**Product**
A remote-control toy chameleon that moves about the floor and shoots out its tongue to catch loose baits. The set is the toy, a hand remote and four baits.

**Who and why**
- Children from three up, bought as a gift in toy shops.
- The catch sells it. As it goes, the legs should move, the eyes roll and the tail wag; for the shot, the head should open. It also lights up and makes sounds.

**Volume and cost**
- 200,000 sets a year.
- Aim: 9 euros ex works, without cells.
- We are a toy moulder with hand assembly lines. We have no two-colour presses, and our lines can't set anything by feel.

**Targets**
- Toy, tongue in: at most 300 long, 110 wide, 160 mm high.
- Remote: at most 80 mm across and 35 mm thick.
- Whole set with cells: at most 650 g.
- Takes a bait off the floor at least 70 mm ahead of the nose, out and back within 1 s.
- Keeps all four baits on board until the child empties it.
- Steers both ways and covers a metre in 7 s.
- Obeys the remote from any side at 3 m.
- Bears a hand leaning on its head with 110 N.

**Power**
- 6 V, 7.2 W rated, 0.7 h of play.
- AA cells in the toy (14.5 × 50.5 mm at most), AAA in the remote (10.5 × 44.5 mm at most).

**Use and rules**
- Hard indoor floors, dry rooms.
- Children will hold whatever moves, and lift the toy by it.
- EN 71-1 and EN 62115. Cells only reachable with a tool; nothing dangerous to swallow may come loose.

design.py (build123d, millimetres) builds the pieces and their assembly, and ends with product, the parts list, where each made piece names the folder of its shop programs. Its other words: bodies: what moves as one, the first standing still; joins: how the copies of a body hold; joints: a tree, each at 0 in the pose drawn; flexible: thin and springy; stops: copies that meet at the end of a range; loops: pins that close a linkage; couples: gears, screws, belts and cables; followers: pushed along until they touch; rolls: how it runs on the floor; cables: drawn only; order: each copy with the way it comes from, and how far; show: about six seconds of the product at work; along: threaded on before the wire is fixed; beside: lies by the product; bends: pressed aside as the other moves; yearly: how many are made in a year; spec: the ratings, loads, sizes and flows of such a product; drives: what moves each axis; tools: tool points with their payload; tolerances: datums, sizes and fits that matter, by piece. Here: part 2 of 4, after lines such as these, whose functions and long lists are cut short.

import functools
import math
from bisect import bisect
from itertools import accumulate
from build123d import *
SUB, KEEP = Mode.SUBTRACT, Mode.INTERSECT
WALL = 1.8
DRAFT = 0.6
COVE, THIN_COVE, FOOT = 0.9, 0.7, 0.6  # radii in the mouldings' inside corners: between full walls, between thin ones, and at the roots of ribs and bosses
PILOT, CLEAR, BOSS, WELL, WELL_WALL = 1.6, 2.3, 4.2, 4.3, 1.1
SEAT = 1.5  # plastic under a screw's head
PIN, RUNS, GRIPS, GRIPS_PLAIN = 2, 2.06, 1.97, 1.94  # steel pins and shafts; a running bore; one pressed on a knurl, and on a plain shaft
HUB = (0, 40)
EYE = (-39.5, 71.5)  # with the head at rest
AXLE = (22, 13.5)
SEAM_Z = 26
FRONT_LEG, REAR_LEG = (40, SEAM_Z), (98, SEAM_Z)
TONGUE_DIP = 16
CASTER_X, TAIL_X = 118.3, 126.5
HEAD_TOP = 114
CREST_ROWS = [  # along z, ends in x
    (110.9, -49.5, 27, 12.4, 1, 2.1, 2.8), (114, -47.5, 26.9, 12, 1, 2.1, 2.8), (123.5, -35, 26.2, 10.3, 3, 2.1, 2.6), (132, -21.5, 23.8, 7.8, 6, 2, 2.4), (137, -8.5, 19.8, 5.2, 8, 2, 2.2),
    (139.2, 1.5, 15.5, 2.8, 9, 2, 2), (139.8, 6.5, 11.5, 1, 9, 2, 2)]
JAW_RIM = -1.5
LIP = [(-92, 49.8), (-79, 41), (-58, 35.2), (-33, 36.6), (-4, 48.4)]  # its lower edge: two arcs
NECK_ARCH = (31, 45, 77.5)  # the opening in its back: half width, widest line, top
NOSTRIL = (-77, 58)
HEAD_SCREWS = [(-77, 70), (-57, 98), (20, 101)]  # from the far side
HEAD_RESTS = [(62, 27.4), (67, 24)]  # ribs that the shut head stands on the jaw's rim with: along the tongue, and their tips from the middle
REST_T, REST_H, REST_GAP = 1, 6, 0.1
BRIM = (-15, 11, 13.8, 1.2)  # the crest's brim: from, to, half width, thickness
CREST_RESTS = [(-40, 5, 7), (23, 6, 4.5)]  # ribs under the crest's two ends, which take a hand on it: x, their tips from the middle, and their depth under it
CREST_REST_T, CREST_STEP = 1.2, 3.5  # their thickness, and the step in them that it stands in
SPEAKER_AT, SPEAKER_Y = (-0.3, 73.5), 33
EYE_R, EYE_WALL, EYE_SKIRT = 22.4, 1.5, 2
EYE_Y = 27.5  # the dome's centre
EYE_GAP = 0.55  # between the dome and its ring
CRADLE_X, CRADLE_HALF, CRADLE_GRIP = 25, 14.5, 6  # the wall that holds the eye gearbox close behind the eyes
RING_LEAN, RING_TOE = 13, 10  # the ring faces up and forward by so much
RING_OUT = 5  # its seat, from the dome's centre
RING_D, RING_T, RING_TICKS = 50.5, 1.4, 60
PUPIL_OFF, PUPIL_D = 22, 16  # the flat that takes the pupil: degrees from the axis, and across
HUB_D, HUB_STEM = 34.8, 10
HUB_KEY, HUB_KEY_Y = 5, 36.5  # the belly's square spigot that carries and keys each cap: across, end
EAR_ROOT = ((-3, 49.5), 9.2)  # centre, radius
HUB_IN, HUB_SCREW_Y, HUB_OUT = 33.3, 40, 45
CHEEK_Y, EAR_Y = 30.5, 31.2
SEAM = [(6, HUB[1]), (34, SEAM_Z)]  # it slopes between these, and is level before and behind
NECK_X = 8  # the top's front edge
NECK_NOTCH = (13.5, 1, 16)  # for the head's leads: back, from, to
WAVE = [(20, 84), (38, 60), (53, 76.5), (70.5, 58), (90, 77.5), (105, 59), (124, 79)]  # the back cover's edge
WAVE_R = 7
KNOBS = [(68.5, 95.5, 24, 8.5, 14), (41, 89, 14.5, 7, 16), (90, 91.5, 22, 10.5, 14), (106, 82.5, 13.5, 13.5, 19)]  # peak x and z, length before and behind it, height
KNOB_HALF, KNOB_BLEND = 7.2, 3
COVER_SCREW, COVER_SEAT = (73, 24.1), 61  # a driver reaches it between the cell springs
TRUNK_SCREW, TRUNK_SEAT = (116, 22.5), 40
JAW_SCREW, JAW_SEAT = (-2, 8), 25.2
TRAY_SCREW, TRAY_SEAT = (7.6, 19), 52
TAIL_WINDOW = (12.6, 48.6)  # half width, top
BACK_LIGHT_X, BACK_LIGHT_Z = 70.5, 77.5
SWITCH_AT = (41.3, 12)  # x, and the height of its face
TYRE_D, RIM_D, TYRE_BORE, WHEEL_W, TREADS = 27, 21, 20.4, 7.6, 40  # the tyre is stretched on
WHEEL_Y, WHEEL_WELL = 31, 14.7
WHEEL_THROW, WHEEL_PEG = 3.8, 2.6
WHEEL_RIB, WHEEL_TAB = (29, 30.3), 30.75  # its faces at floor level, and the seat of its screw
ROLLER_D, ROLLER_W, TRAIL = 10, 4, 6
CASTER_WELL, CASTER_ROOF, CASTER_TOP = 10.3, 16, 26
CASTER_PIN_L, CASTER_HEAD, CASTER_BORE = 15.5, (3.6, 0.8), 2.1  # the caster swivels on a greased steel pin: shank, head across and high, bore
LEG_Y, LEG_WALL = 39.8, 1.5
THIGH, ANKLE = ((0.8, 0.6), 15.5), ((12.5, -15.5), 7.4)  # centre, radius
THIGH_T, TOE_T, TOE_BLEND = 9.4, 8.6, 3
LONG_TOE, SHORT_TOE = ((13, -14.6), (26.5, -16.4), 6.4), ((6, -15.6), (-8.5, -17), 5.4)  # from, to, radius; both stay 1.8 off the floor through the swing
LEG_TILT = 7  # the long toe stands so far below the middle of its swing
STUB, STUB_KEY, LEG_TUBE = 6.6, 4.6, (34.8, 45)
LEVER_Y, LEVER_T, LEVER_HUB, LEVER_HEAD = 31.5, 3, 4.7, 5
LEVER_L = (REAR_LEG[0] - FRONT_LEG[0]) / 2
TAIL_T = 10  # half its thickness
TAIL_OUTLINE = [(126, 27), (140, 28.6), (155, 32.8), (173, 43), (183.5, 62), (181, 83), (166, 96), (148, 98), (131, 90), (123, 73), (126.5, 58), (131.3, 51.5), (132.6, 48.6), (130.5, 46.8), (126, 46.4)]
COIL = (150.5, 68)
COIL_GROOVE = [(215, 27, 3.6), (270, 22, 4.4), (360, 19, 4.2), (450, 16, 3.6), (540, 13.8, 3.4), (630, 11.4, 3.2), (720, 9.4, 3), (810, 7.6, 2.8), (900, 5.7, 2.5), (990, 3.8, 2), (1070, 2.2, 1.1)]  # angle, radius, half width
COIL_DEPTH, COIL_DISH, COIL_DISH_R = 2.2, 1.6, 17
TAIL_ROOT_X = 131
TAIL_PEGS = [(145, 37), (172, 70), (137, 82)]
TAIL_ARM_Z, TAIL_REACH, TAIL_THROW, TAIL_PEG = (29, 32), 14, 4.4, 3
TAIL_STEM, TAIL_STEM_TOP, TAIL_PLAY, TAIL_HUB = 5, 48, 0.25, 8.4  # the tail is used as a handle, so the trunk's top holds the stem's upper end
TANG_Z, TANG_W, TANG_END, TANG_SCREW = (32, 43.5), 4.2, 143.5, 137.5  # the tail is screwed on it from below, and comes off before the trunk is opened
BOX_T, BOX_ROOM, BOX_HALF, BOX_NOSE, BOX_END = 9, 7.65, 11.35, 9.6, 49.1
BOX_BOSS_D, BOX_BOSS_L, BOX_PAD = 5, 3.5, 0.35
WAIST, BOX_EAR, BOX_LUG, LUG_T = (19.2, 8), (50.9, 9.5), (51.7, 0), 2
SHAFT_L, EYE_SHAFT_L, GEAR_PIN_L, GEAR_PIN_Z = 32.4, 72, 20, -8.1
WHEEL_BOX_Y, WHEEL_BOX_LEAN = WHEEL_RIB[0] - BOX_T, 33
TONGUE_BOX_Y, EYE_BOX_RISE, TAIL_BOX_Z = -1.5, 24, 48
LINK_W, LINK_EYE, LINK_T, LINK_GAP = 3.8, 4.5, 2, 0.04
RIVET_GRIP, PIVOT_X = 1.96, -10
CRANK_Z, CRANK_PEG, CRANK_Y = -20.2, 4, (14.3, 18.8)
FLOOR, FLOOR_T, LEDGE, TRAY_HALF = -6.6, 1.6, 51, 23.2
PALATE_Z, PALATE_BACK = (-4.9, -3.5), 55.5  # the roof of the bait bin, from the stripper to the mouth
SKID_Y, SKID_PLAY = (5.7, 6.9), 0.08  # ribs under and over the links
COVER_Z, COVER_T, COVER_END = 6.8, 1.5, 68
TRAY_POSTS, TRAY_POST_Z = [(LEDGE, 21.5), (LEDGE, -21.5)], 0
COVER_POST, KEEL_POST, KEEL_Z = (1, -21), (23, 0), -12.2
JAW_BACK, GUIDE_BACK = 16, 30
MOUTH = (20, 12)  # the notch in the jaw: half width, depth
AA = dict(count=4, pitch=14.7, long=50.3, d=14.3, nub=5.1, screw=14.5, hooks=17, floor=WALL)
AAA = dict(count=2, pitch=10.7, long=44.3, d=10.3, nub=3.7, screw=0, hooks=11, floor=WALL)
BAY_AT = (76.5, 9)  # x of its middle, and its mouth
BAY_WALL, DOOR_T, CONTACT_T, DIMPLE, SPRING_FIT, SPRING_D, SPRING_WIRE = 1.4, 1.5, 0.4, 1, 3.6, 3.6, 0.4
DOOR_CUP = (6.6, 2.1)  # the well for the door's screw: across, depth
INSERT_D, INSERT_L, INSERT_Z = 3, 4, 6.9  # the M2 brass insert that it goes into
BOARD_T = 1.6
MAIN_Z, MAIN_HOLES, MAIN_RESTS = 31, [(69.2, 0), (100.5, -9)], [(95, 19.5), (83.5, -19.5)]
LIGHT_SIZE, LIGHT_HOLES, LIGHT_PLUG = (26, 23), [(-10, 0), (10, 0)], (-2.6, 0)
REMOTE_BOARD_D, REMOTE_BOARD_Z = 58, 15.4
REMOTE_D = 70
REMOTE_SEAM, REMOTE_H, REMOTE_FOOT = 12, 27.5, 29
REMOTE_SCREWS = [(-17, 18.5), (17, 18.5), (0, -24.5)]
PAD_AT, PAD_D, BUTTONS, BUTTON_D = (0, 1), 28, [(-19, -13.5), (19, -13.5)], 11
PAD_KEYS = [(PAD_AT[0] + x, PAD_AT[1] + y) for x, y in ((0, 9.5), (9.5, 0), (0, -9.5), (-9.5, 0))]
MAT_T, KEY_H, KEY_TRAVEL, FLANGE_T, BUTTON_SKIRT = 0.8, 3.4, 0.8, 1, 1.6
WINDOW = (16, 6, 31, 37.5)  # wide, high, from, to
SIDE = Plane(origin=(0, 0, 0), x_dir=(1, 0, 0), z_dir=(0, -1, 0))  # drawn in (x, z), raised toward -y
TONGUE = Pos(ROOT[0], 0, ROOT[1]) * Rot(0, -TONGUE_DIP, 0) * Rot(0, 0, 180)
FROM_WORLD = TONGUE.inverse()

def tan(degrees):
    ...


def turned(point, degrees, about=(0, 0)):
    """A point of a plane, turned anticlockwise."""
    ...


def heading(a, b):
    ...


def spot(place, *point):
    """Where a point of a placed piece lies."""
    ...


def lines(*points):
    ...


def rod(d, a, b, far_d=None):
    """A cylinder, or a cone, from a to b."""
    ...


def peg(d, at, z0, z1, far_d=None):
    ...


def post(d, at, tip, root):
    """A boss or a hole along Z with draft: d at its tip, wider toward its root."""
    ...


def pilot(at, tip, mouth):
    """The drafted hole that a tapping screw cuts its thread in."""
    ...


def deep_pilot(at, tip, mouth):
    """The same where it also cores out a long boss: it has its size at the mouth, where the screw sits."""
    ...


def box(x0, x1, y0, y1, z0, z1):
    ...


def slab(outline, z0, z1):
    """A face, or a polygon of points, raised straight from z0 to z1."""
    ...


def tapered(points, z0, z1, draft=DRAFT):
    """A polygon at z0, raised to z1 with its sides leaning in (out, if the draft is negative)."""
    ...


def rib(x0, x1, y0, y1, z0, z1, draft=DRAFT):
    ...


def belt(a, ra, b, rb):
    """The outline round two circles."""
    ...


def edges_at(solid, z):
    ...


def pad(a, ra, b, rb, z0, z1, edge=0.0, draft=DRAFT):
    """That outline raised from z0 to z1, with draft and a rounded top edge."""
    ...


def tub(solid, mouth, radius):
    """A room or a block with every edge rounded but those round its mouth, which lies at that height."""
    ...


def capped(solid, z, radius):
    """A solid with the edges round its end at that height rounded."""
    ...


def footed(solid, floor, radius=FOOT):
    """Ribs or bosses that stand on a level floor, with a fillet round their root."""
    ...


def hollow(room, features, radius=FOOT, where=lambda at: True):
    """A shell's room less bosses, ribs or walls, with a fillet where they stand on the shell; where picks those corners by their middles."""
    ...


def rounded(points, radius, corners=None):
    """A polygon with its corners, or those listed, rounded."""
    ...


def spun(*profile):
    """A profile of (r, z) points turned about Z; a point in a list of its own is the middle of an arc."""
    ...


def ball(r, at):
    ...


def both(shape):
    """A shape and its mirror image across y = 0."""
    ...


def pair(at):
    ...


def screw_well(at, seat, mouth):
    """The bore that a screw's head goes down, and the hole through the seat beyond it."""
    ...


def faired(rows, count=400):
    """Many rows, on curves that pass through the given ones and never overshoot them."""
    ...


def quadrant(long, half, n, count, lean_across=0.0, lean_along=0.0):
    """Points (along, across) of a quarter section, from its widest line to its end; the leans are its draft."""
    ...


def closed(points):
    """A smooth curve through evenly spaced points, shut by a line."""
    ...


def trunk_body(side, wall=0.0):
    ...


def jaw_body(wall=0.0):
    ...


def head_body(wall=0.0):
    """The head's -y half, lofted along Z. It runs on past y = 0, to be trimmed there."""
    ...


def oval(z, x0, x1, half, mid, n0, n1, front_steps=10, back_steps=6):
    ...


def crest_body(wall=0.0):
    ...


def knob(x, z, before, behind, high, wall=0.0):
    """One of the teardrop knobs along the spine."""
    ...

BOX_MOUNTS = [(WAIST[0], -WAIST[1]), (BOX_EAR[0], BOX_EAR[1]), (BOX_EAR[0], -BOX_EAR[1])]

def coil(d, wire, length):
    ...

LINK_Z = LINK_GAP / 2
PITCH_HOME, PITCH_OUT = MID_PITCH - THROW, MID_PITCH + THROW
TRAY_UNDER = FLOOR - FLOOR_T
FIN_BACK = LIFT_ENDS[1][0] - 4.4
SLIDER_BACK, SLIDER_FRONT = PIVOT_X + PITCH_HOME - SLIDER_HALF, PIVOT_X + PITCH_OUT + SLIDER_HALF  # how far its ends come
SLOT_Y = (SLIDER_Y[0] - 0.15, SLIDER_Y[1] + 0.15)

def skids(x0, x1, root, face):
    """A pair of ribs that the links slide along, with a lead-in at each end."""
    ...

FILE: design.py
def make_tray_cover():
    (low, high), start, end = SLOT_Y, PIVOT_X + PITCH_HOME + FIN_BACK - 0.6, SLIDER_FRONT + 0.6  # the slot for the slider's fin
    with BuildPart() as cover:
        with BuildSketch():
            add(rounded([(PIVOT_X + 5, -TRAY_HALF - 1.3), (LEDGE + 3, -TRAY_HALF - 1.3), (COVER_END + 1, -SKID_Y[1] - 1.5), (COVER_END + 1, SKID_Y[1] + 1.5), (LEDGE + 3, high + 3.1), (PIVOT_X + 5, high + 3.1)], 2))
            add(Face(Wire.make_polygon([(start, low), (end, low), (end, high), (start, high)])), mode=SUB)
            with Locations(COVER_POST):
                Circle(CLEAR / 2, mode=SUB)
        extrude(amount=COVER_T)
        add([footed(post(BOSS, at, TRAY_POST_Z - COVER_Z, 0.5), 0) for at in TRAY_POSTS])
        add(skids(PIVOT_X + PITCH_OUT + 5.2, COVER_END, 0, LINK_Z + LINK_T + SKID_PLAY - COVER_Z))  # hold the lattice down, and keep baits out of the works
        add([pilot(at, 0, TRAY_POST_Z - COVER_Z - 1) for at in TRAY_POSTS], mode=SUB)
    return cover.part


def mouth_notch(more=0.0):
    """The opening that tongue and bait pass through."""
    points = [(p.Y, JAW_RIM - p.X) for p in quadrant(MOUTH[1] + more, MOUTH[0] + more, 2.8, 6, lean_across=0.15)]
    points = [(points[0][0] + 0.6, JAW_RIM + 4), *points]
    face = Face(closed([Vector(62, y, z) for y, z in points + [(-y, z) for y, z in points[-2::-1]]]))
    return Solid.extrude(face, (50, 0, 0))


def behind(x):
    """All that lies behind a plane across the tongue; it leans for draft."""
    return SIDE * slab([(x - 1.4, 10), (x + 1.5, -44), (-90, -44), (-90, 10)], -60, 60)


JAW_POSTS = [*((at, TRAY_UNDER) for at in TRAY_POSTS), (KEEL_POST, KEEL_Z)]


def make_jaw():
    with BuildPart() as jaw:
        add(jaw_body())
        inside = [post(WELL + 2 * WELL_WALL, at, top, -45) for at, top in JAW_POSTS]
        step = rib(JAW_BACK - 2, JAW_BACK + 3, -11.5, 11.5, -45, -25) & FROM_WORLD * box(-40, 20, -20, 20, 0, JAW_SEAT + SEAT)
        add(jaw_body(WALL).cut(*inside, step), mode=SUB)
        add([box(0, 100, -50, 50, JAW_RIM, 30), behind(JAW_BACK), mouth_notch()], mode=SUB)
        add(FROM_WORLD * box(-12, JAW_SCREW[0] + 3.4, -11.3, 11.3, JAW_SEAT, JAW_SEAT + SEAT) & box(-20, JAW_BACK + 2, -20, 20, -50, 0))  # lies on the belly's bosses
        add([hole for at, top in JAW_POSTS for hole in screw_well(at, top, -45)], mode=SUB)
        for side in (-1, 1):
            x, y, z = spot(FROM_WORLD, JAW_SCREW[0], side * JAW_SCREW[1], JAW_SEAT + SEAT / 2)
            add(peg(CLEAR + 0.4, (x, y), z - 2, z + 2), mode=SUB)
    return jaw.part


GUIDE_GAP, GUIDE_WALL, GUIDE_R = 0.2, 1.2, 2.4


def guide_top():
    """All above the mouth guide's rim, which follows the tray's underside and shuts the bin all round."""
    low, high = TRAY_UNDER - 0.05, PALATE_Z[0] - 0.05
    return SIDE * slab([(0, low), (PALATE_BACK + 0.2, low), (PALATE_BACK + 0.8, high), (110, high), (110, 30), (0, 30)], -60, 60)


def guide_openings():
    """For the jaw's posts; they lean 3 degrees."""
    return [peg(WELL + 2 * WELL_WALL + 0.4, at, -35, TRAY_UNDER + 1, WELL + 2 * WELL_WALL + 3.5) for at in TRAY_POSTS]


def guide_body(wall=0.0):
    """The bowl with its back wall, and the corner between them rounded."""
    bowl = (jaw_body(WALL + GUIDE_GAP + wall) - behind(GUIDE_BACK + wall)).solid()
    back = bowl.faces().sort_by(Axis.X)[0]
    return bowl.fillet(GUIDE_R - wall, back.edges().sort_by(SortBy.LENGTH)[-1:])


def make_mouth_guide():
    """The black lining of the mouth, where the baits collect; they slide out under the tongue when the toy is tipped over."""
    with BuildPart() as guide:
        add(guide_body())
        add(guide_body(GUIDE_WALL), mode=SUB)
        add([guide_top(), mouth_notch(), *guide_openings()], mode=SUB)
    return guide.part


# ---------------------------------------------------------------- head

def gearbox_place(origin, toward_motor, toward_lid):
    return Location(Plane(origin=origin, x_dir=toward_motor, z_dir=toward_lid))


def rising(degrees):
    x, z = turned((1, 0), degrees)
    return x, 0, z


EYE_BOX = gearbox_place((EYE[0], -BOX_T, EYE[1]), rising(EYE_BOX_RISE), (0, 1, 0))
EYE_BOX_SCREWS = [spot(EYE_BOX, *at, 0)[::2] for at in BOX_MOUNTS[1:]]
CREST_FOOT = CREST_ROWS[0][0]
HEAD_LIGHT = ((BRIM[0] + BRIM[1]) / 2, CREST_FOOT - 0.1 - BOARD_T)


def ring_plane(out, side=-1):
    """The plane of an eye's ring, so far from the dome's centre."""
    normal = Vector(-tan(RING_TOE), side, tan(RING_LEAN)).normalized()
    return Plane(origin=Vector(EYE[0], side * EYE_Y, EYE[1]) + normal * out, x_dir=Vector(0, 0, 1).cross(normal), z_dir=normal)


def eye_room():
    r = EYE_R + EYE_GAP + 0.15
    return SIDE * Pos(*EYE, EYE_Y) * spun((0, -12), (r + 0.3, -12), (r, 0), [turned((r, 0), 45)], (0, r))


def under_lip():
    """All below the head's lower edge, which rises outward for draft."""
    edges = [Edge.make_three_point_arc(*LIP[:3]), Edge.make_three_point_arc(*LIP[2:]), *lines(LIP[-1], (60, LIP[-1][1]), (60, 0), (-120, 0), (-120, LIP[0][1]), LIP[0])]
    return Pos(0, 0, 40) * Rot(-3.1, 0, 0) * Pos(0, 0, -40) * (SIDE * slab(Face(Wire(edges)), -20, 70))


def above_deck(drop=0.0):
    """All above the flat that the crest stands in; it falls outward for draft."""
    return Pos(0, 0, HEAD_TOP + 0.2 - drop) * Rot(1, 0, 0) * box(-120, 60, -70, 20, 0, 50)


def neck_arch():
    half, mid, top = NECK_ARCH
    points = [Vector(0, -p.Y, mid + p.X) for p in quadrant(top - mid, half, 2.6, 8, lean_along=0.04)]
    points = [*points, points[-1] + Vector(0, 5, 0.2)]
    return Solid.extrude(Face(Wire([Edge.make_spline(points), *lines(points[-1], (0, 5, mid), points[0])])), (40, 0, 0))


def crest_opening(high=8):
    return Solid.extrude(Face(oval(CREST_FOOT, CREST_ROWS[0][1] + 0.4, CREST_ROWS[0][2] + 0.3, CREST_ROWS[0][3] + 0.05, *CREST_ROWS[0][4:])), (0, 0, high))


def eye_dish():
    """The seat of the eye's ring."""
    seat = RING_D / 2 + 0.2
    return ring_plane(0) * spun((0, RING_OUT), (seat, RING_OUT), (seat + 0.2, RING_OUT + 0.4), (seat + 14, RING_OUT + 5), (0, RING_OUT + 5))


def hub_pocket():
    return SIDE * capped(peg(HUB_D + 1, HUB, HUB_IN - 0.2, 50, HUB_D + 2.6), HUB_IN - 0.2, FOOT)


def ear():
    """The plate that turns on the hub cap's stem."""
    return SIDE * slab(belt(HUB, HUB_STEM / 2 + 3, *EAR_ROOT), EAR_Y, HUB_IN - 0.2)


def head_half(inside, holes):
    """The -y half; inside: its posts and ribs, in sets as for hollow(); holes: what is bored through them."""
    point, normal = head_body().find_intersection_points(Axis((NOSTRIL[0], -60, NOSTRIL[1]), (0, 1, 0)))[0]
    ledges = [SIDE * tapered([(x, HEAD_LIGHT[1] - 1.3), (x + way_in * 7, HEAD_LIGHT[1] - 1.3), (x + way_in * 7, HEAD_LIGHT[1] - 0.1), (x + way_in * 1.2, HEAD_LIGHT[1] - 0.1),
                              (x + way_in * 1.2, CREST_FOOT - 0.2), (x, CREST_FOOT - 0.2)], 9, 30, -DRAFT) for x, way_in in ((BRIM[0] - 1.45, 1), (BRIM[1] + 1.45, -1))]  # under light board and crest
    ledges += [SIDE * rib(x - 0.6, x + 0.6, HEAD_LIGHT[1] - 0.6, CREST_FOOT - 0.2, LIGHT_SIZE[1] / 2 + 0.25, 30, -DRAFT) for x in (BRIM[0] + 4, BRIM[1] - 4)]  # stop the board sideways
    rests = [TONGUE * (SIDE * rib(x - REST_T / 2, x + REST_T / 2, JAW_RIM + REST_GAP, JAW_RIM + REST_GAP + REST_H, -tip, -45, -DRAFT)) for x, tip in HEAD_RESTS]
    under_crest = [SIDE * (rib(x - CREST_REST_T / 2, x + CREST_REST_T / 2, CREST_FOOT - 0.2 - deep, HEAD_TOP + 2, tip, 45, -DRAFT) - rib(x - 2, x + 2, CREST_FOOT - 0.2, HEAD_TOP + 4, tip + CREST_STEP, 0, -DRAFT))
                   for x, tip, deep in CREST_RESTS]
    with BuildPart() as half:
        add(head_body())
        add(ball(9, point - normal * 8.1))  # the nostril
        add([eye_dish(), ball(4.5, point + normal * 4.2)], mode=SUB)
        room = hollow(head_body(WALL), [ring_plane(0) * peg(RING_D + 1.4, (0, 0), RING_OUT - 1.7, RING_OUT + 6, RING_D + 44)], 1.5)  # behind the eye's dish
        room = hollow(room, [SIDE * peg(HUB_D + 4.2, HUB, EAR_Y, 45, HUB_D + 5.6)], COVE, lambda at: at.Z > 50)  # and the hub's pocket
        room = hollow(room, rests)  # a hand on the head bears on the jaw, not on the eyes
        room = hollow(room.cut(above_deck(WALL - 0.2)).solid(), under_crest)
        for features in inside:
            room = hollow(room, *features)
        add(room.cut(*ledges), mode=SUB)
        add([box(-120, 60, 0, 20, 0, 150), above_deck(), under_lip(), neck_arch(), crest_opening(), eye_room(), hub_pocket()], mode=SUB)
        add(ear())
        add([SIDE * peg(HUB_STEM + 0.3, HUB, EAR_Y - 1, HUB_IN + 1), *holes], mode=SUB)
    return half.part


def make_head_left():
    with BuildPart() as half:
        add(head_half([([SIDE * post(BOSS, at, -3, 45) for at in HEAD_SCREWS], FOOT)], []))
        add([SIDE * peg(BOSS, at, -1, 0) for at in HEAD_SCREWS])  # spigots
        add([SIDE * deep_pilot(at, 11, -1.5) for at in HEAD_SCREWS], mode=SUB)
    return half.part


def grille():
    rings = [turned((SPEAKER_AT[0] + r, SPEAKER_AT[1]), k * 360 / n, SPEAKER_AT) for r, n in ((3.4, 6), (6.7, 12)) for k in range(n)]
    return [SIDE * post(2, at, SPEAKER_Y, 45) for at in [SPEAKER_AT, *rings]]


HEAD_WELLS = [*((at, 1) for at in HEAD_SCREWS), *((at, 0) for at in EYE_BOX_SCREWS)]  # and their seats


def make_head_right():
    posts = [SIDE * post(WELL + 2 * WELL_WALL, at, -3, 45) for at, seat in HEAD_WELLS]
    ring = SIDE * (peg(22.6, SPEAKER_AT, SPEAKER_Y - 1.5, 45, 24) - peg(20.3, SPEAKER_AT, 0, SPEAKER_Y) - peg(18, SPEAKER_AT, SPEAKER_Y - 1, 45, 16.6))  # the speaker's seat
    in_box = SIDE * Pos(*EYE) * Rot(0, 0, EYE_BOX_RISE)
    cradle = in_box * pad((CRADLE_X, 0.55 - CRADLE_HALF), 0.55, (CRADLE_X, CRADLE_HALF - 0.55), 0.55, -1, 45, draft=-0.5)
    web = in_box * rib(BOX_EAR[0] - 0.55, BOX_EAR[0] + 0.55, 2.6 - BOX_EAR[1], BOX_EAR[1] - 2.6, -1, 45, -0.5)  # between the gearbox's posts
    inside = [([cradle, web.fuse(*posts[3:]), *posts[:3]], FOOT), ([ring], WALL / 4, lambda at: math.dist((at.X, at.Z), SPEAKER_AT) < 10 or at.Z < 70 and at.X > -5)]
    jaws = [in_box * pad((CRADLE_X, side * (BOX_HALF + 0.5)), 0.55, (CRADLE_X, side * (CRADLE_HALF - 0.55)), 0.55, 0, -CRADLE_GRIP) for side in (-1, 1)]
    holes = [SIDE * hole for at, seat in HEAD_WELLS for hole in screw_well(at, seat, 45)] + [SIDE * peg(BOSS + 0.15, at, -1, 1) for at in HEAD_SCREWS] + grille()
    with BuildPart() as half:
        add([shape.mirror(Plane.XZ) for shape in (head_half(inside, holes), *jaws)])
    return half.part


def make_crest():
    x0, x1, half, thick = BRIM
    with BuildPart() as crest:
        add(crest_body())
        add(slab(rounded([(x0, -half + 1.2), (x0 + 12, -half), (x1, -half), (x1, half), (x0 + 12, half), (x0, half - 1.2)], 1), CREST_FOOT, CREST_FOOT + thick))
        add([box(-60, 40, -20, 20, CREST_FOOT - 10, CREST_FOOT), crest_body(1.6)], mode=SUB)
    return crest.part


def make_eye():
    """A dome on its centre, looking along Z; the flat for the pupil lies toward +X."""
    inner, flat = EYE_R - EYE_WALL, math.sqrt(EYE_R**2 - (PUPIL_D / 2) ** 2)
    dome = lambda r, low: spun((0, low), (r, low), (r, 0), [turned((r, 0), 45)], (0, r))
    beyond = lambda z: Rot(0, PUPIL_OFF, 0) * box(-15, 15, -15, 15, z, 30)
    with BuildPart() as eye:
        add(dome(EYE_R, -EYE_SKIRT))
        add([beyond(flat), dome(inner, -EYE_SKIRT - 1).cut(beyond(flat - EYE_WALL), post(4.4, (0, 0), 0, EYE_R))], mode=SUB)
        add(spun((0, -1), (GRIPS / 2 + 0.3, -1), (GRIPS / 2 + 0.3, 0), (GRIPS / 2, 0.4), (GRIPS / 2, EYE_SHAFT_L / 2 - EYE_Y + 0.5), (0.75, 16), (0, 16)), mode=SUB)
    return eye.part


def make_eye_ring():
    bore, r = math.sqrt((EYE_R + EYE_GAP) ** 2 - RING_OUT**2), RING_D / 2
    with BuildPart() as ring:
        add(spun((bore, 0), (r, 0), (r, RING_T - 0.3), (r - 0.3, RING_T), (bore - 0.3, RING_T)))
        with PolarLocations(bore + 0.6, RING_TICKS), Locations((0, 0, RING_T)):
            Box(3, 0.8, 0.6, mode=SUB)
    return ring.part


def hub_key(play=0.0):
    half = HUB_KEY / 2 + play
    return rib(-half, half, -half, half, CHEEK_Y - 1, HUB_KEY_Y + play)


def make_hub_cap():
    """Z is the distance from the robot's middle."""
    r, stem, face = HUB_D / 2, HUB_STEM / 2, HUB_OUT
    with BuildPart() as cap:
        add(spun((CLEAR / 2, CHEEK_Y), (stem - 0.3, CHEEK_Y), (stem, CHEEK_Y + 0.3), (stem, HUB_IN), (stem + 0.7, HUB_IN), (stem + 0.85, face - 2.2), (12.6, face - 2.2), (r - 1.9, face - 5.4), (r - 1.7, HUB_IN), (r, HUB_IN),
                 (r - 0.15, face - 5.2), [(r - 0.45, face - 4.4)], (r - 1, face - 3.8), (13.6, face - 0.7), (13.2, face - 0.6), (8.2, face - 0.6), (7.6, face), (4.2, face), (3.5, face - 0.7), (3.4, HUB_SCREW_Y), (CLEAR / 2, HUB_SCREW_Y)))
        rings = cap.edges().filter_by(GeomType.CIRCLE)
        fillet(rings.filter_by(lambda ring: stem < ring.radius < r - 1.8 and HUB_IN < ring.arc_center.Z < face - 2), 1.2)  # inside
        fillet(edges_at(cap.part, HUB_SCREW_Y).sort_by(SortBy.RADIUS)[-1], COVE)
        add(hub_key(0.05), mode=SUB)
    return cap.part


# ---------------------------------------------------------------- battery bays: cells along Y, the mouth at z = 0

def bay_sizes(cell):
    """Half the room across and along the cells, the height of their axes, and the roof."""
    return cell["count"] * cell["pitch"] / 2 + 0.15, (cell["long"] + 2 * DIMPLE + SPRING_FIT) / 2 + CONTACT_T, DOOR_T + 0.25 + cell["pitch"] / 2, DOOR_T + 0.5 + cell["pitch"]


def cell_x(cell, k):
    return (k - (cell["count"] - 1) / 2) * cell["pitch"]


def door_screw(cell):
    return bay_sizes(cell)[0] + BAY_WALL + DOOR_CUP[0] / 2 + 0.3, cell["screw"]


DOOR_SEAT = DOOR_CUP[1] + SEAT


def bay_block(cell):
    across, along, _, roof = bay_sizes(cell)
    (x, y), top = door_screw(cell), INSERT_Z + INSERT_L + 2.1
    return [tub(rib(-across - BAY_WALL - 0.15, across + BAY_WALL + 0.15, -along - BAY_WALL - 0.15, along + BAY_WALL + 0.15, 0, roof + BAY_WALL), 0, 1.2),
            post(DOOR_CUP[0] + 2.8, (x, y), DOOR_SEAT + 1.3, 0), post(2 * INSERT_D + 0.2, (x, y), top, 0), rib(across + 0.5, x, y - 2.7, y + 2.7, 0, top)]


def bay_room(cell):
    """The room, less the T ribs that hold the contacts, and the recesses for the door."""
    across, along, _, roof = bay_sizes(cell)
    tee = [(-0.55, 1), (0.55, 1), (0.55, -1.15), (1.8, -1.15), (1.8, -2.1), (-1.8, -2.1), (-1.8, -1.15), (-0.55, -1.15)]
    parts = [cell_x(cell, k) - cell["pitch"] / 2 for k in range(cell["count"] + 1)]
    places = [(x, 1) for k, x in enumerate(parts) if k % 2 or k in (0, cell["count"])] + [(x, -1) for x in parts[::2]]
    ribs = [tapered([(x + u, side * (along + v)) for u, v in tee], DOOR_T + 0.3, roof + 1, -0.5) for x, side in places]
    room = tub(rib(-across, across, -along, along, roof, -3, -DRAFT), -3, THIN_COVE).cut(*ribs)
    x, y = door_screw(cell)
    cup = DOOR_CUP[0] / 2 + 0.2
    return [room, box(across - 1, x, y - cup, y + cup, -3, DOOR_T + 0.05), post(2 * cup, (x, y), DOOR_SEAT, -3), post(INSERT_D + 0.5, (x, y), INSERT_Z, 0), peg(INSERT_D, (x, y), 0, INSERT_Z + INSERT_L + 1),
            box(-4, 4, along - 1, along + 0.8, -3, DOOR_T - 0.2),  # for a fingernail
            *(box(-across - BAY_WALL - 4, -across + 1, side * cell["hooks"] - 3.2, side * cell["hooks"] + 3.2, -3, DOOR_T + 0.05) for side in (-1, 1))]


def bay_slots(cell):
    """Openings for the door's hooks and for the tabs of the end contacts."""
    across, along, _, roof = bay_sizes(cell)
    return [*(box(-across - BAY_WALL - 4, -across - BAY_WALL - 0.2, side * cell["hooks"] - 3.2, side * cell["hooks"] + 3.2, 0, 4) for side in (-1, 1)),
            *(box(cell_x(cell, k) - 1.8, cell_x(cell, k) + 1.8, along - 1.2, along, roof - 1, roof + BAY_WALL + 1) for k in (0, cell["count"] - 1))]


def door(cell):
    across, along, _, _ = bay_sizes(cell)
    x, y = door_screw(cell)
    hook = -across - BAY_WALL - 3.85
    with BuildPart() as plate:
        add(slab(rounded([(-across, -along), (across, -along), (across, along), (-across, along)], 0.6), 0, DOOR_T))
        add([box(across - 1, x, y - DOOR_CUP[0] / 2, y + DOOR_CUP[0] / 2, 0, DOOR_T), peg(DOOR_CUP[0], (x, y), 0, DOOR_T), peg(DOOR_CUP[0], (x, y), DOOR_T, DOOR_SEAT, DOOR_CUP[0] - 0.1)])
        profile = [(-across + 1, 0), (hook, 0), (hook, cell["floor"] + 0.15), (hook - 1.6, cell["floor"] + 0.15), (hook - 1.6, cell["floor"] + 1.3), (hook + 1.3, cell["floor"] + 1.3), (hook + 1.3, DOOR_T), (-across + 1, DOOR_T)]
        add([SIDE * slab(profile, side * cell["hooks"] - 3, side * cell["hooks"] + 3) for side in (-1, 1)])
        add(screw_well((x, y), DOOR_SEAT, -1), mode=SUB)
    return plate.part


def make_battery_door():
    return door(AA)


def make_remote_door():
    return door(AAA)


def contact_outline(cell, bridge):
    half, high = (cell["pitch"] * (1 + bridge)) / 2 - 0.75, cell["pitch"] / 2 + 0.05
    top = high + 0.2 - THIN_COVE  # it stops at the radius under the bay's roof
    tab = [] if bridge else [(1.5, top), (1.5, high + 4.5), (-1.5, high + 4.5), (-1.5, top)]
    return [(-half, -high), (half, -high), (half, top), *tab, (-half, top)]


def contact_dimples(cell, bridge):
    return [(-cell["pitch"] / 2, 0), (cell["pitch"] / 2, 0)] if bridge else [(0, 0)]


DIMPLE_D, CONTACT_R = 3.8, 0.5


def contact(cell, bridge):
    """A bridge joins two cells; an end contact has a solder tab."""
    with BuildPart() as plate:
        add(slab(rounded(contact_outline(cell, bridge), CONTACT_R), 0, CONTACT_T))
        for at in contact_dimples(cell, bridge):
            add(peg(DIMPLE_D + 2 * DIMPLE, at, CONTACT_T, CONTACT_T + DIMPLE, DIMPLE_D))
            add(peg(DIMPLE_D + 2 * DIMPLE, at, 0, DIMPLE, DIMPLE_D), mode=SUB)
    return plate.part


def make_end_contact():
    return contact(AA, False)


def make_bridge_contact():
    return contact(AA, True)


def make_remote_end_contact():
    return contact(AAA, False)


def make_remote_bridge_contact():
    return contact(AAA, True)


def make_cell_spring():
    return coil(SPRING_D, SPRING_WIRE, SPRING_FIT)


# ---------------------------------------------------------------- trunk

BAY = Pos(BAY_AT[0], 0, BAY_AT[1])
BAY_TOP = BAY_AT[1] + bay_sizes(AA)[3] + BAY_WALL
WHEEL_BOXES = [gearbox_place((AXLE[0], side * WHEEL_BOX_Y, AXLE[1]), rising(90 - WHEEL_BOX_LEAN), (0, -side, 0)) for side in (-1, 1)]
WHEEL_BOX_SCREW = spot(WHEEL_BOXES[0], *BOX_MOUNTS[0], 0)[::2]
TONGUE_BOX = gearbox_place(spot(TONGUE, 0, -TONGUE_BOX_Y, CRANK_Z), rising(TONGUE_DIP), (0, 1, 0))
TAIL_BOX = gearbox_place((TAIL_X - TAIL_REACH, 0, TAIL_BOX_Z), (-1, 0, 0), (0, 0, 1))
TAIL_BOX_SCREWS = [spot(TAIL_BOX, *at, 0)[:2] for at in BOX_MOUNTS[:2]]
BAY_POSTS = [*((at, COVER_SEAT - SEAT) for at in pair(COVER_SCREW)), *((at, TAIL_BOX_Z - BOX_T - BOX_PAD) for at in TAIL_BOX_SCREWS)]
SWITCH_L, SWITCH_W, SWITCH_H, SWITCH_TRAVEL = 12.7, 6.9, 8, 4


def under_seam():
    return SIDE * slab([(-60, SEAM[0][1]), *SEAM, (180, SEAM_Z), (180, -40), (-60, -40)], -80, 80)


def ahead_of_belly():
    return TONGUE * box(-10, 120, -70, 70, -43, 9) - TONGUE * behind(JAW_BACK - 0.2)


def ahead_of_top():
    return SIDE * slab([(NECK_X - 1.5, 20), (NECK_X + 4, 120), (-60, 120), (-60, 20)], -80, 80) + rib(0, *NECK_NOTCH, 60, 120, -2.5)


def leg_bearings(toward, end):
    """Half of each leg's bearing: pads inside the wall, which run toward the shell's crown, and tubes outside."""
    pads = [s for x, z in (FRONT_LEG, REAR_LEG) for s in both(rib(x - LEVER_HUB, x + LEVER_HUB, -50, -LEG_TUBE[0], z - toward * 5, z + toward * 35, -DRAFT))]
    tubes = [s for at in (FRONT_LEG, REAR_LEG) for s in both(SIDE * peg(STUB + 2.9, at, LEG_TUBE[0] + 1.2, end))]
    bore = STUB / 2 + 0.15
    bores = [s for at in (FRONT_LEG, REAR_LEG) for s in both(SIDE * Pos(*at) * spun((0, LEG_TUBE[0] - 1), (bore, LEG_TUBE[0] - 1), (bore, LEG_TUBE[1] + 0.5), (0, LEG_TUBE[1] + 2)))]
    return pads, tubes, bores


def outboard(y):
    """All beyond a face of the left wheel's rib."""
    return rib(-20, 80, -100, -y, 0, 60)


def arch(r, y):
    """The left wheel's well, open downward."""
    x, z = AXLE
    return SIDE * slab(belt((x, z - 30), r + 0.8, AXLE, r), 20, 60) & outboard(y)


def wheel_well():
    well = arch(WHEEL_WELL, WHEEL_RIB[1]).solid()
    return well.fillet(THIN_COVE, well.faces().sort_by(Axis.Y)[-1].edges().filter_by(lambda edge: (edge @ 0.5).Z > 1))


def axle_trough(r, y):
    """The housing across the belly for the noses of the wheel gearboxes."""
    return SIDE * slab(belt(AXLE, r, turned((AXLE[0] + 20, AXLE[1]), 90 - WHEEL_BOX_LEAN + 15, AXLE), r + 6.6), -40, 40) - both(outboard(y))


def belly_side_holes(reach):
    """Holes of the -y side that a side core forms."""
    return [SIDE * deep_pilot(HUB, CHEEK_Y - 4.6, HUB_KEY_Y - 2.9), SIDE * peg(CLEAR, HUB, HUB_KEY_Y - 3, max(reach, HUB_KEY_Y + 1)), SIDE * peg(BOX_BOSS_D + 0.1, AXLE, WHEEL_RIB[0] - 0.3, reach), SIDE * peg(CLEAR, WHEEL_BOX_SCREW, WHEEL_RIB[0] - 0.3, reach)]


def belly_hollows():
    """What opens downward."""
    return [*both(wheel_well()), *(BAY * s for s in bay_room(AA)), capped(post(2 * CASTER_WELL, (CASTER_X, 0), CASTER_ROOF, 0), CASTER_ROOF, THIN_COVE), post(3.6, (TAIL_X, 0), TAIL_ARM_Z[0] - 3, CASTER_ROOF - 1),
            *(screw_well(at, top, BAY_TOP - 3)[0] for at, top in BAY_POSTS), *(screw_well(at, TRUNK_SEAT, 0)[0] for at in pair(TRUNK_SCREW)),
            rib(SWITCH_AT[0] - 2.6, SWITCH_AT[0] + 2.6, -6, 6, SWITCH_AT[1] - 1.2, 5, -15)]


def belly_room(pads, tray_post):
    """The inside, less all that stands on the belly's skin."""
    (sx, sz), (bay, cup, *_) = SWITCH_AT, [BAY * s for s in bay_block(AA)]
    frame = rib(sx - SWITCH_W / 2 - 1.1, sx + SWITCH_W / 2 + 1.1, -SWITCH_L / 2 - 1.2, SWITCH_L / 2 + 1.2, BAY_AT[1] + 0.6, sz + 2.9)  # round the power switch
    cheeks = both(rib(HUB[0] - 2.1, HUB[0] + 2.1, -40, 4.2 - CHEEK_Y, HUB[1] + 1, 0, -DRAFT))
    caster = post(2 * CASTER_WELL + 2.8, (CASTER_X, 0), CASTER_ROOF + 1.4, 0)
    tie = rib(CASTER_X + 1.8, 140, -0.6, 0.6, CASTER_TOP - 0.5, 0, -DRAFT)  # ties the posts of caster and tail to the wall
    axles = axle_trough(BOX_NOSE + 0.45, WHEEL_RIB[0]).solid()
    axles = axles.fillet(FOOT, axles.edges().filter_by(lambda edge: abs((edge @ 0.5).Y) > 1))
    room = hollow(trunk_body(-1, WALL).fuse(axles).solid(), both(arch(WHEEL_WELL + 1.4, WHEEL_RIB[0])), FOOT, lambda at: abs(at.Y) > WHEEL_RIB[0] + 1)
    room = hollow(room, [bay + cup + frame], THIN_COVE, lambda at: at.Z < AXLE[1])
    room = hollow(room, [*(post(BOSS, at, JAW_SEAT, 0) for at in pair(JAW_SCREW)), *(post(WELL + 2 * WELL_WALL, at, TRUNK_SEAT, 0) for at in pair(TRUNK_SCREW)), tray_post], FOOT, lambda at: at.Z < SEAM_Z + 2)
    return hollow(room, cheeks).cut(*pads, caster, tie)

def make_belly():
    pads, tubes, bores = leg_bearings(-1, LEG_TUBE[1])
    (inner, outer), (sx, sz) = WHEEL_RIB, SWITCH_AT
    (tx, ty), toe, (bay, cup, *insert_boss) = TRAY_SCREW, -7, [BAY * s for s in bay_block(AA)]
    buttress = rib(toe - 1, tx, ty - 0.6, ty + 0.6, TRAY_SEAT, 0, -DRAFT) & SIDE * slab([(toe - 0.5, 0), (toe, SEAM_Z), (tx - 1.2, TRAY_SEAT - 2), (tx - 0.5, TRAY_SEAT - 2), (tx - 0.5, 0)], -40, 40)  # takes a knock on the chin
    with BuildPart() as belly:
        add(trunk_body(-1))
        add(axle_trough(BOX_NOSE + 1.7, outer) & box(0, 60, -40, 40, 0, SEAM_Z + 1))
        front, rear = belly.edges(Select.NEW).filter_by(lambda edge: abs((edge @ 0.5).Y) < 1).sort_by(Axis.X)
        fillet(rear, 2)
        fillet(belly.edges().sort_by_distance(front @ 0.5)[0], FOOT)
        add([*tubes, bay, cup])
        add(belly_room(pads, post(BOSS - 0.2, TRAY_SCREW, TRAY_SEAT, 0) + buttress), mode=SUB)
        add(under_seam(), mode=KEEP)
        add(ahead_of_belly(), mode=SUB)
        above_seam = [post(BOSS - 0.2, TRAY_SCREW, TRAY_SEAT, 30), buttress & box(toe, 20, 0, 40, 32, 60), *(post(WELL + 2 * WELL_WALL, at, TRUNK_SEAT, 20) for at in pair(TRUNK_SCREW))]
        add([*above_seam, *both(SIDE * peg(BOSS, HUB, CHEEK_Y - 4.2, CHEEK_Y - 1)), *both(SIDE * peg(HUB_STEM - 0.6, HUB, CHEEK_Y - 1.6, CHEEK_Y)), *both(SIDE * Pos(*HUB) * hub_key())])
        tab = SIDE * slab(belt((WHEEL_BOX_SCREW[0] - 0.5, 27), 4.4, WHEEL_BOX_SCREW, 3), 20, 40) & outboard(inner) & rib(0, 60, -WHEEL_TAB - 0.1, 0, WHEEL_BOX_SCREW[1] - 10, 50)
        add(both(tab))
        add([bay & box(0, 140, -40, 40, SEAM_Z - 3, 60), *(s & box(0, 140, -40, 40, BAY_AT[1] + DOOR_SEAT, 60) for s in insert_boss)])
        on_bay = [*(post(WELL + 2 * WELL_WALL, at, top, BAY_TOP - 1) for at, top in BAY_POSTS), *(post(BOSS, at, MAIN_Z, BAY_TOP - 1) for at in MAIN_HOLES), *(post(2, at, MAIN_Z, BAY_TOP - 1) for at in MAIN_RESTS)]
        add([footed(boss, BAY_TOP) for boss in on_bay])
        add([post(CASTER_BORE + 2.9, (CASTER_X, 0), CASTER_TOP, CASTER_ROOF + 1), post(TAIL_STEM + 2.4, (TAIL_X, 0), TAIL_ARM_Z[0] - 0.1, CASTER_ROOF + 1), post(TAIL_STEM, (TAIL_X, 0), TAIL_STEM_TOP, TAIL_ARM_Z[0] - 1)])
        add([*belly_hollows(), *bores], mode=SUB)
        add([box(sx - SWITCH_W / 2, sx + SWITCH_W / 2, -SWITCH_L / 2, SWITCH_L / 2, sz, sz + 3.5), box(sx - 2, sx + 2, -4.5, 4.5, sz - 3, sz + 1), *(BAY * s for s in bay_slots(AA))], mode=SUB)
        add([*(screw_well(at, top, 0)[1] for at, top in BAY_POSTS + [(at, TRUNK_SEAT) for at in pair(TRUNK_SCREW)]), peg(CASTER_BORE, (CASTER_X, 0), CASTER_TOP + 1, CASTER_ROOF - 1),
             post(1.8, (TAIL_X, 0), TAIL_ARM_Z[1], TAIL_STEM_TOP + 1), deep_pilot(TRAY_SCREW, TRAY_SEAT - 10, TRAY_SEAT + 0.5), *(pilot(at, BAY_TOP - BAY_WALL - 0.1, MAIN_Z + 1) for at in MAIN_HOLES),
             *(pilot(at, JAW_SEAT - 5.1, JAW_SEAT + 1) for at in pair(JAW_SCREW)), *(s for hole in belly_side_holes(WHEEL_TAB + 0.2) for s in both(hole))], mode=SUB)
    return belly.part


def above_wave(lift=0.0):
    return SIDE * Pos(0, lift) * slab(rounded([*WAVE, (WAVE[-1][0], 130), (WAVE[0][0], 130)], WAVE_R, WAVE[1:-1]), -80, 80)


def tail_window():
    half, top = TAIL_WINDOW
    points = [Vector(TAIL_X - 1.5, p.Y, SEAM_Z + 8 + p.X) for p in quadrant(top - SEAM_Z - 8, half, 2.6, 5, lean_across=0.04)]
    points = [points[0] + Vector(0, 0.4, -10), points[0] + Vector(0, 0.2, -5), *points]
    return Solid.extrude(Face(closed(points + [Vector(p.X, -p.Y, p.Z) for p in points[-2::-1]])), (30, 0, 0))


def make_trunk_top():
    pads, tubes, bores = leg_bearings(1, LEG_Y - 0.3)  # it goes down between the legs
    x, y = COVER_SCREW
    with BuildPart() as top:
        add([trunk_body(1), *tubes])
        tabs = both(slab(belt((x, y), 3.6, (x, y + 16), 4), COVER_SEAT - SEAT, COVER_SEAT + 4))
        add(trunk_body(1, WALL).cut(*pads, *tabs, *(post(BOSS, at, TRUNK_SEAT, 80) for at in pair(TRUNK_SCREW))), mode=SUB)
        add([under_seam(), ahead_of_top(), above_wave(), tail_window()], mode=SUB)
        socket = lambda z: post(TAIL_STEM + 2.8, (TAIL_X, 0), TANG_Z[1] + 0.3, z)  # holds the top of the tail's stem
        add([socket(TAIL_STEM_TOP + 1.4), socket(70) & trunk_body(1, WALL / 2) & box(0, TAIL_X + 2, -9, 9, TAIL_STEM_TOP + 1, 80)])
        add(Pos(TAIL_X, 0) * spun((0, TANG_Z[1]), (TAIL_STEM / 2 + 0.8, TANG_Z[1]), (TAIL_STEM / 2 + 0.1, TANG_Z[1] + 0.8), (TAIL_STEM / 2 + 0.06, TAIL_STEM_TOP + 0.3), (0, TAIL_STEM_TOP + 0.3)), mode=SUB)
        add([*bores, *(deep_pilot(at, TRUNK_SEAT + 9, TRUNK_SEAT - 0.5) for at in pair(TRUNK_SCREW))], mode=SUB)
        add([s for at in pair(COVER_SCREW) for s in (peg(BOSS + 0.5, at, COVER_SEAT, COVER_SEAT + 4), peg(CLEAR, at, COVER_SEAT - 3, COVER_SEAT + 1))], mode=SUB)
    return top.part


BACK_LIGHT = Pos(BACK_LIGHT_X, 0, BACK_LIGHT_Z - BOARD_T) * Rot(0, 0, 90)


def make_back_cover():
    bosses = [*((at, COVER_SEAT) for at in pair(COVER_SCREW)), *((spot(BACK_LIGHT, *at, 0)[:2], BACK_LIGHT_Z) for at in LIGHT_HOLES)]
    with BuildPart() as cover:
        add(trunk_body(1))
        for k in KNOBS:
            add(knob(*k))
            fillet(cover.edges(Select.NEW), KNOB_BLEND)
        add(trunk_body(1, WALL).fuse(*(knob(*k, 1.6) for k in KNOBS)).cut(*(post(BOSS, at, z, 95) for at, z in bosses)), mode=SUB)
        add(above_wave(0.12), mode=KEEP)
        add([post(BOSS, at, COVER_SEAT, COVER_SEAT + 3.5) for at in pair(COVER_SCREW)])
        add([post(PILOT - 0.1 * (z == COVER_SEAT), at, z + (10 if z == COVER_SEAT else 6), z - 1) for at, z in bosses], mode=SUB)  # 1.7 at the mouth, for PC
    return cover.part


# ---------------------------------------------------------------- wheels, caster, legs and tail

def make_wheel():
    r, web = RIM_D / 2, WHEEL_W - 1.4
    hub = WHEEL_BOX_Y + BOX_T + BOX_BOSS_L + 0.3 - WHEEL_Y
    with BuildPart() as wheel:
        add(spun((0, WHEEL_W), (r - 0.08, WHEEL_W), (r, 0), (r - 1.3, 0), (r - 1.4, web), (2.3, web), (2.2, hub), (GRIPS / 2 + 0.3, hub), (GRIPS / 2, hub + 0.3), (GRIPS / 2, web + 0.3), (0, web + 0.3)))
        add(post(WHEEL_PEG - 0.06, (WHEEL_THROW, 0), WHEEL_W + 4.4, WHEEL_W - 0.5))  # rocks the leg
    return wheel.part


def make_tyre():
    r, bore = TYRE_D / 2, TYRE_BORE / 2
    with BuildPart() as tyre:
        add(spun((bore, 0), (r - 0.6, 0), (r, 0.6), (r - 0.07, WHEEL_W - 0.6), (r - 0.7, WHEEL_W), (bore - 0.08, WHEEL_W)))
        add([Rot(0, 0, (k + 0.5) * 360 / TREADS) * rib(r - 0.45, r + 1, -0.35, 0.35, -1, WHEEL_W + 1, -DRAFT) for k in range(TREADS)], mode=SUB)
    return tyre.part


FORK_DISC = (CASTER_ROOF - 2.4, CASTER_ROOF - 0.8)


def make_caster_fork():
    low, high = FORK_DISC
    with BuildPart() as fork:
        add([peg(2 * CASTER_WELL - 1.4, (0, 0), low, high), peg(3.6, (0, 0), high, CASTER_ROOF - 0.05, 3.2), post(4.8, (0, 0), ROLLER_D + 0.4, low)])  # disc, thrust collar and hub
        cheek = rib(-8, 10, ROLLER_W / 2 + 0.15, 4.05, low, 2) & SIDE * slab(belt((TRAIL, ROLLER_D / 2), 2.4, (2.4, low + 2), 6.2), -6, 6)
        add(both(cheek))
        add([rod(GRIPS, (TRAIL, -6, ROLLER_D / 2), (TRAIL, 6, ROLLER_D / 2)), peg(GRIPS, (0, 0), ROLLER_D, CASTER_ROOF)], mode=SUB)
    return fork.part


def make_caster_roller():
    r, half = ROLLER_D / 2, ROLLER_W / 2
    with BuildPart() as roller:
        add(spun((RUNS / 2, -half), (2, -half), (2.2, -1.1), (r - 1.8, -1.1), (r - 1.6, -half), (r - 0.8, -half), [(r, 0)], (r - 0.8, half), (r - 1.6, half), (r - 1.8, 1.1), (2.2, 1.1), (2, half), (RUNS / 2, half)))
    return roller.part


LEG_TO_AXLE = (FRONT_LEG[0] - AXLE[0], AXLE[1] - FRONT_LEG[1])  # in a leg's own sketch
LEG_SLOT = heading((0, 0), LEG_TO_AXLE) - LEG_TILT


def leg_body(wall=0.0):
    """Thigh and two toes, which blend into it on the outside."""
    toes = [pad(a, r - wall - 0.3, b, r - wall, -wall, thick - wall, 2.6 - wall, 2) for (a, b, r), thick in ((LONG_TOE, TOE_T), (SHORT_TOE, TOE_T - 0.6))]
    thigh = pad(THIGH[0], THIGH[1] - wall, ANKLE[0], ANKLE[1] - wall, -wall, THIGH_T - wall, 5.5 - wall, 2)
    body = thigh.fuse(*toes).solid()
    return body if wall else body.fillet(TOE_BLEND, [edge for edge in new_edges(thigh, *toes, combined=body) if edge.center().Z > 1])


def make_leg_a():
    """Left rear and right front."""
    jaw, reach = WHEEL_PEG / 2 + 0.15, math.hypot(*LEG_TO_AXLE)
    cheeks = [Rot(0, 0, LEG_SLOT) * rib(reach - WHEEL_THROW - 2, reach + 9, side * jaw, side * (jaw + 1.1), 0.3, THIGH_T, -DRAFT) for side in (-1, 1)]  # the slot for the wheel's pin
    with BuildPart() as leg:
        add(leg_body())
        add(leg_body(LEG_WALL).cut(*cheeks), mode=SUB)
        add([peg(STUB + 2, (0, 0), LEG_TUBE[1] + 0.2 - LEG_Y, THIGH_T - 1), post(STUB - 0.2, (0, 0), LEVER_Y + LEVER_T - LEG_Y, THIGH_T - 1)])
        add(Rot(0, 0, -LEG_TILT) * box(-STUB_KEY / 2, STUB_KEY / 2, -STUB_KEY / 2, STUB_KEY / 2, LEVER_Y - LEG_Y, LEVER_Y + LEVER_T - LEG_Y) & peg(STUB - 0.5, (0, 0), -20, 0))
        add(post(2.2, (0, 0), THIGH_T - LEG_WALL, LEVER_Y - LEG_Y - 1), mode=SUB)
    return leg.part


def make_leg_b():
    """Left front and right rear."""
    with BuildPart() as leg:
        add(make_leg_a().mirror(Plane.YZ))
    return leg.part


def lever(end):
    with BuildPart() as arm:
        with BuildSketch():
            Circle(LEVER_HUB)
            add(end)
            Rectangle(STUB_KEY + 0.06, STUB_KEY + 0.06, mode=SUB)
        extrude(amount=LEVER_T)
    return arm.part


def make_leg_lever():
    return lever([belt((2, 0), 3.2, (LEVER_L - 2, 0), 1.3), Pos(LEVER_L, 0) * Face(Wire.make_circle(LEVER_HEAD / 2))])


def make_leg_fork():
    jaw, tip = LEVER_HEAD / 2 + 0.12, LEVER_L + 3
    fork = Face(Wire.make_polygon([(2, -3.2), (LEVER_L - 11, -2.4), (LEVER_L - 5, -jaw - 2.5), (tip, -jaw - 1.8), (tip, jaw + 1.8), (LEVER_L - 5, jaw + 2.5), (LEVER_L - 11, 2.4), (2, 3.2)]))
    return lever(fork - belt((LEVER_L - 0.5, 0), jaw, (tip + 2, 0), jaw))


def tail_body(wall=0.0):
    """A slab of the tail's outline with a well rounded edge, raised on SIDE."""
    path = Edge.make_spline([Vector(*p) for p in TAIL_OUTLINE])
    spots = [(path.position_at(k / 60), path.tangent_at(k / 60)) for k in range(61)]
    rings = []
    for degrees in (-10, 5, 20, 35, 50) if wall else (-8, 5, 19, 33, 47, 61, 75):
        z, by = (TAIL_T / math.sin(math.radians(75)) - wall) * math.sin(math.radians(degrees)), 8.4 - (8.4 - wall) * math.cos(math.radians(degrees))
        by += 0.03 * z - 0.2 * (degrees < 0)
        rings.append(closed([Vector(p.X - t.Y * by, p.Y + t.X * by, z) for p, t in spots]))
    return Solid.make_loft(rings)


def coil_dish(drop=0.0):
    """The coil grows thinner toward its middle."""
    return Pos(*COIL, TAIL_T - drop) * spun((0, -COIL_DISH), (2, -COIL_DISH), (COIL_DISH_R, 0), (COIL_DISH_R + 0.6, 0.06), (COIL_DISH_R + 0.6, 6), (0, 6))


def coil_groove():
    """The crease between the coil's turns, in lengths of less than a turn."""
    sections = []
    for angle, r, half in faired(COIL_GROOVE, 41):
        top = TAIL_T - COIL_DISH * min(max(COIL_DISH_R - r, 0) / (COIL_DISH_R - 2), 1)
        at = lambda u, z: Vector(*turned((COIL[0] + r + u, COIL[1]), angle, COIL), top + z)
        deep = COIL_DEPTH * min(half / 2.8, 1)
        sections.append(closed([at(u * half * 0.8, 0.6 - v * (deep + 0.6)) for u, v in ((-1, 0), (-0.55, 0.34), (-0.2, 0.8), (0, 1), (0.2, 0.8), (0.55, 0.34), (1, 0))]))
    return [Solid.make_loft(sections[k:k + 9]) for k in range(0, 40, 8)]


def tang_screw_well():
    """Half of it lies in each shell of the tail."""
    seat = TANG_Z[0] - 0.05 - SEAT
    return [rod(WELL, (TANG_SCREW, seat - 5, 0), (TANG_SCREW, seat, 0)), rod(CLEAR, (TANG_SCREW, seat - 1, 0), (TANG_SCREW, TANG_Z[0] + 1, 0))]


def tail_half(pegs):
    """Drawn in (x, z), with Z outward."""
    low, high = TANG_Z[0] - 0.05, TANG_Z[1] + 0.05
    root = lambda x: rib(100, x, 10, TAIL_WINDOW[1], -5, 12, -1)
    socket = rib(TAIL_ROOT_X, TANG_END - 0.5, low - 1.2, high + 1.2, -3, 12, -DRAFT) - rib(TAIL_ROOT_X + 1, TANG_END - 2, low, high, -4, 13)
    seat = rib(TANG_SCREW - 3.3, TANG_SCREW + 3.3, low - 8, low - 0.6, -3, 12, -DRAFT)
    with BuildPart() as half:
        add(tail_body())
        add([coil_dish(), root(TAIL_ROOT_X)], mode=SUB)
        add(coil_groove(), mode=SUB)
        room = tail_body(1.7)
        room = room.fillet(2, room.faces().sort_by(Axis.Z)[-1].edges().sort_by(SortBy.LENGTH)[-1:])
        room = hollow(room, [post(4.4, at, -3, TAIL_T) for at in TAIL_PEGS[1:]], FOOT, lambda at: at.Z > 0)
        add(room.cut(coil_dish(COIL_DEPTH + 1.1), root(TAIL_ROOT_X + 2), socket, seat, post(4.4, TAIL_PEGS[0], -3, TAIL_T)), mode=SUB)
        add([box(90, 200, 0, 120, -10, 0), box(TAIL_ROOT_X - 1, TANG_END + 0.5, low, high, -1, TANG_W / 2 + 0.05)], mode=SUB)
        add(tang_screw_well(), mode=SUB)
        if pegs:
            add([peg(2, at, 0.5, -2.8, 1.9) for at in TAIL_PEGS])
        else:
            add([peg(2.1, at, -1, 5) for at in TAIL_PEGS], mode=SUB)
    return half.part


def make_tail_lever():
    """Its origin is the tail's pivot."""
    (low, high), jaw = TAIL_ARM_Z, TAIL_PEG / 2 + 0.12
    tip, hub = -TAIL_REACH - TAIL_THROW - 1.4, TAIL_HUB / 2
    with BuildPart() as arm:
        with BuildSketch(Plane.XY.offset(low)):
            Polygon((tip, -jaw - 2), (tip / 2, -jaw - 3.6), (0, -hub + 0.2), (0, hub - 0.2), (tip / 2, jaw + 3.6), (tip, jaw + 2), align=None)
            add(belt((tip - 2, 0), jaw, (TAIL_THROW - TAIL_REACH + 0.4, 0), jaw), mode=SUB)
        extrude(amount=high - low)
        add([peg(2 * hub, (0, 0), low, TANG_Z[1], 2 * hub - 0.3), rib(hub - 1.5, TANG_END - TAIL_X, -TANG_W / 2, TANG_W / 2, *TANG_Z)])
        add([post(TAIL_STEM + TAIL_PLAY, (0, 0), TAIL_STEM_TOP, low - 1), pilot((TANG_SCREW - TAIL_X, 0), TANG_Z[0] + 6, TANG_Z[0] - 0.5)], mode=SUB)
    return arm.part


def make_tail_left():
    return tail_half(True)


def make_tail_right():
    with BuildPart() as half:
        add(tail_half(False).mirror(Plane.XY))
    return half.part


# ---------------------------------------------------------------- remote, baits and boards

REMOTE_BAY = Rot(0, 0, 90)
MAT_Z = REMOTE_BOARD_Z + BOARD_T
KEY_Z = MAT_Z + KEY_H  # pad and buttons rest on the mat here
KEYS = [*PAD_KEYS, *BUTTONS]


def remote_dish(wall=0.0):
    r = REMOTE_D / 2 - wall
    rim = [(r, REMOTE_SEAM + wall), (0, REMOTE_SEAM + wall)] if wall else [(0, REMOTE_SEAM)]
    return spun((0, wall), (REMOTE_FOOT - wall / 2, wall), [(r - 1.75 + wall / 10, 5 + wall / 3)], (r, REMOTE_SEAM), *rim)


def remote_dome(wall=0.0):
    r, low = REMOTE_D / 2 - wall, REMOTE_SEAM + 0.1
    skirt = [(0, low - wall), (r + 0.1, low - wall)] if wall else [(0, low)]
    return spun(*skirt, (r, low), [(32.6 - wall * 0.8, 19.2 - wall * 0.55)], (26.5 - wall * 0.35, 23.7 - wall * 0.93), [(13.4 - wall * 0.15, REMOTE_H - 0.95 - wall)], (0, REMOTE_H - wall))


def window_notch():
    wide, high, y0, y1 = WINDOW
    return Pos(0, y0 - 3) * (SIDE * slab([(-wide / 2 - 0.3, REMOTE_SEAM - 2), (wide / 2 + 0.3, REMOTE_SEAM - 2), (wide / 2, REMOTE_SEAM + high), (-wide / 2, REMOTE_SEAM + high)], 0, -20))


def make_remote_base():
    with BuildPart() as base:
        add(remote_dish())
        add(capped(remote_dish(WALL), WALL, 2), mode=SUB)
        add([*(REMOTE_BAY * s for s in bay_block(AAA)), *(post(WELL + 2 * WELL_WALL, at, REMOTE_BOARD_Z, 0.5) for at in REMOTE_SCREWS)])
        fillet(base.edges(Select.NEW).filter_by(lambda edge: WALL - 0.1 < (edge @ 0.5).Z < 2 * WALL), THIN_COVE)
        r = REMOTE_D / 2 - WALL
        add(spun((r - 1.25, REMOTE_SEAM - 6.4), (r + 0.3, REMOTE_SEAM - 4), (r + 0.3, REMOTE_SEAM), (r - 0.12, REMOTE_SEAM), (r - 0.3, REMOTE_SEAM + 1.2), (r - 1.15, REMOTE_SEAM + 1.2)) - box(-12, 12, 0, 40, REMOTE_SEAM, 20))  # locates the top
        add([*(REMOTE_BAY * s for s in bay_room(AAA) + bay_slots(AAA)), *(hole for at in REMOTE_SCREWS for hole in screw_well(at, REMOTE_BOARD_Z, -1))], mode=SUB)
    return base.part


KEY_SLEEVES = [(PAD_AT, PAD_D, KEY_Z), *((at, BUTTON_D, KEY_Z - BUTTON_SKIRT) for at in BUTTONS)]


def key_holes():
    return [peg(d + 0.3, at, z + FLANGE_T, 30, d + 0.65) for at, d, z in KEY_SLEEVES]
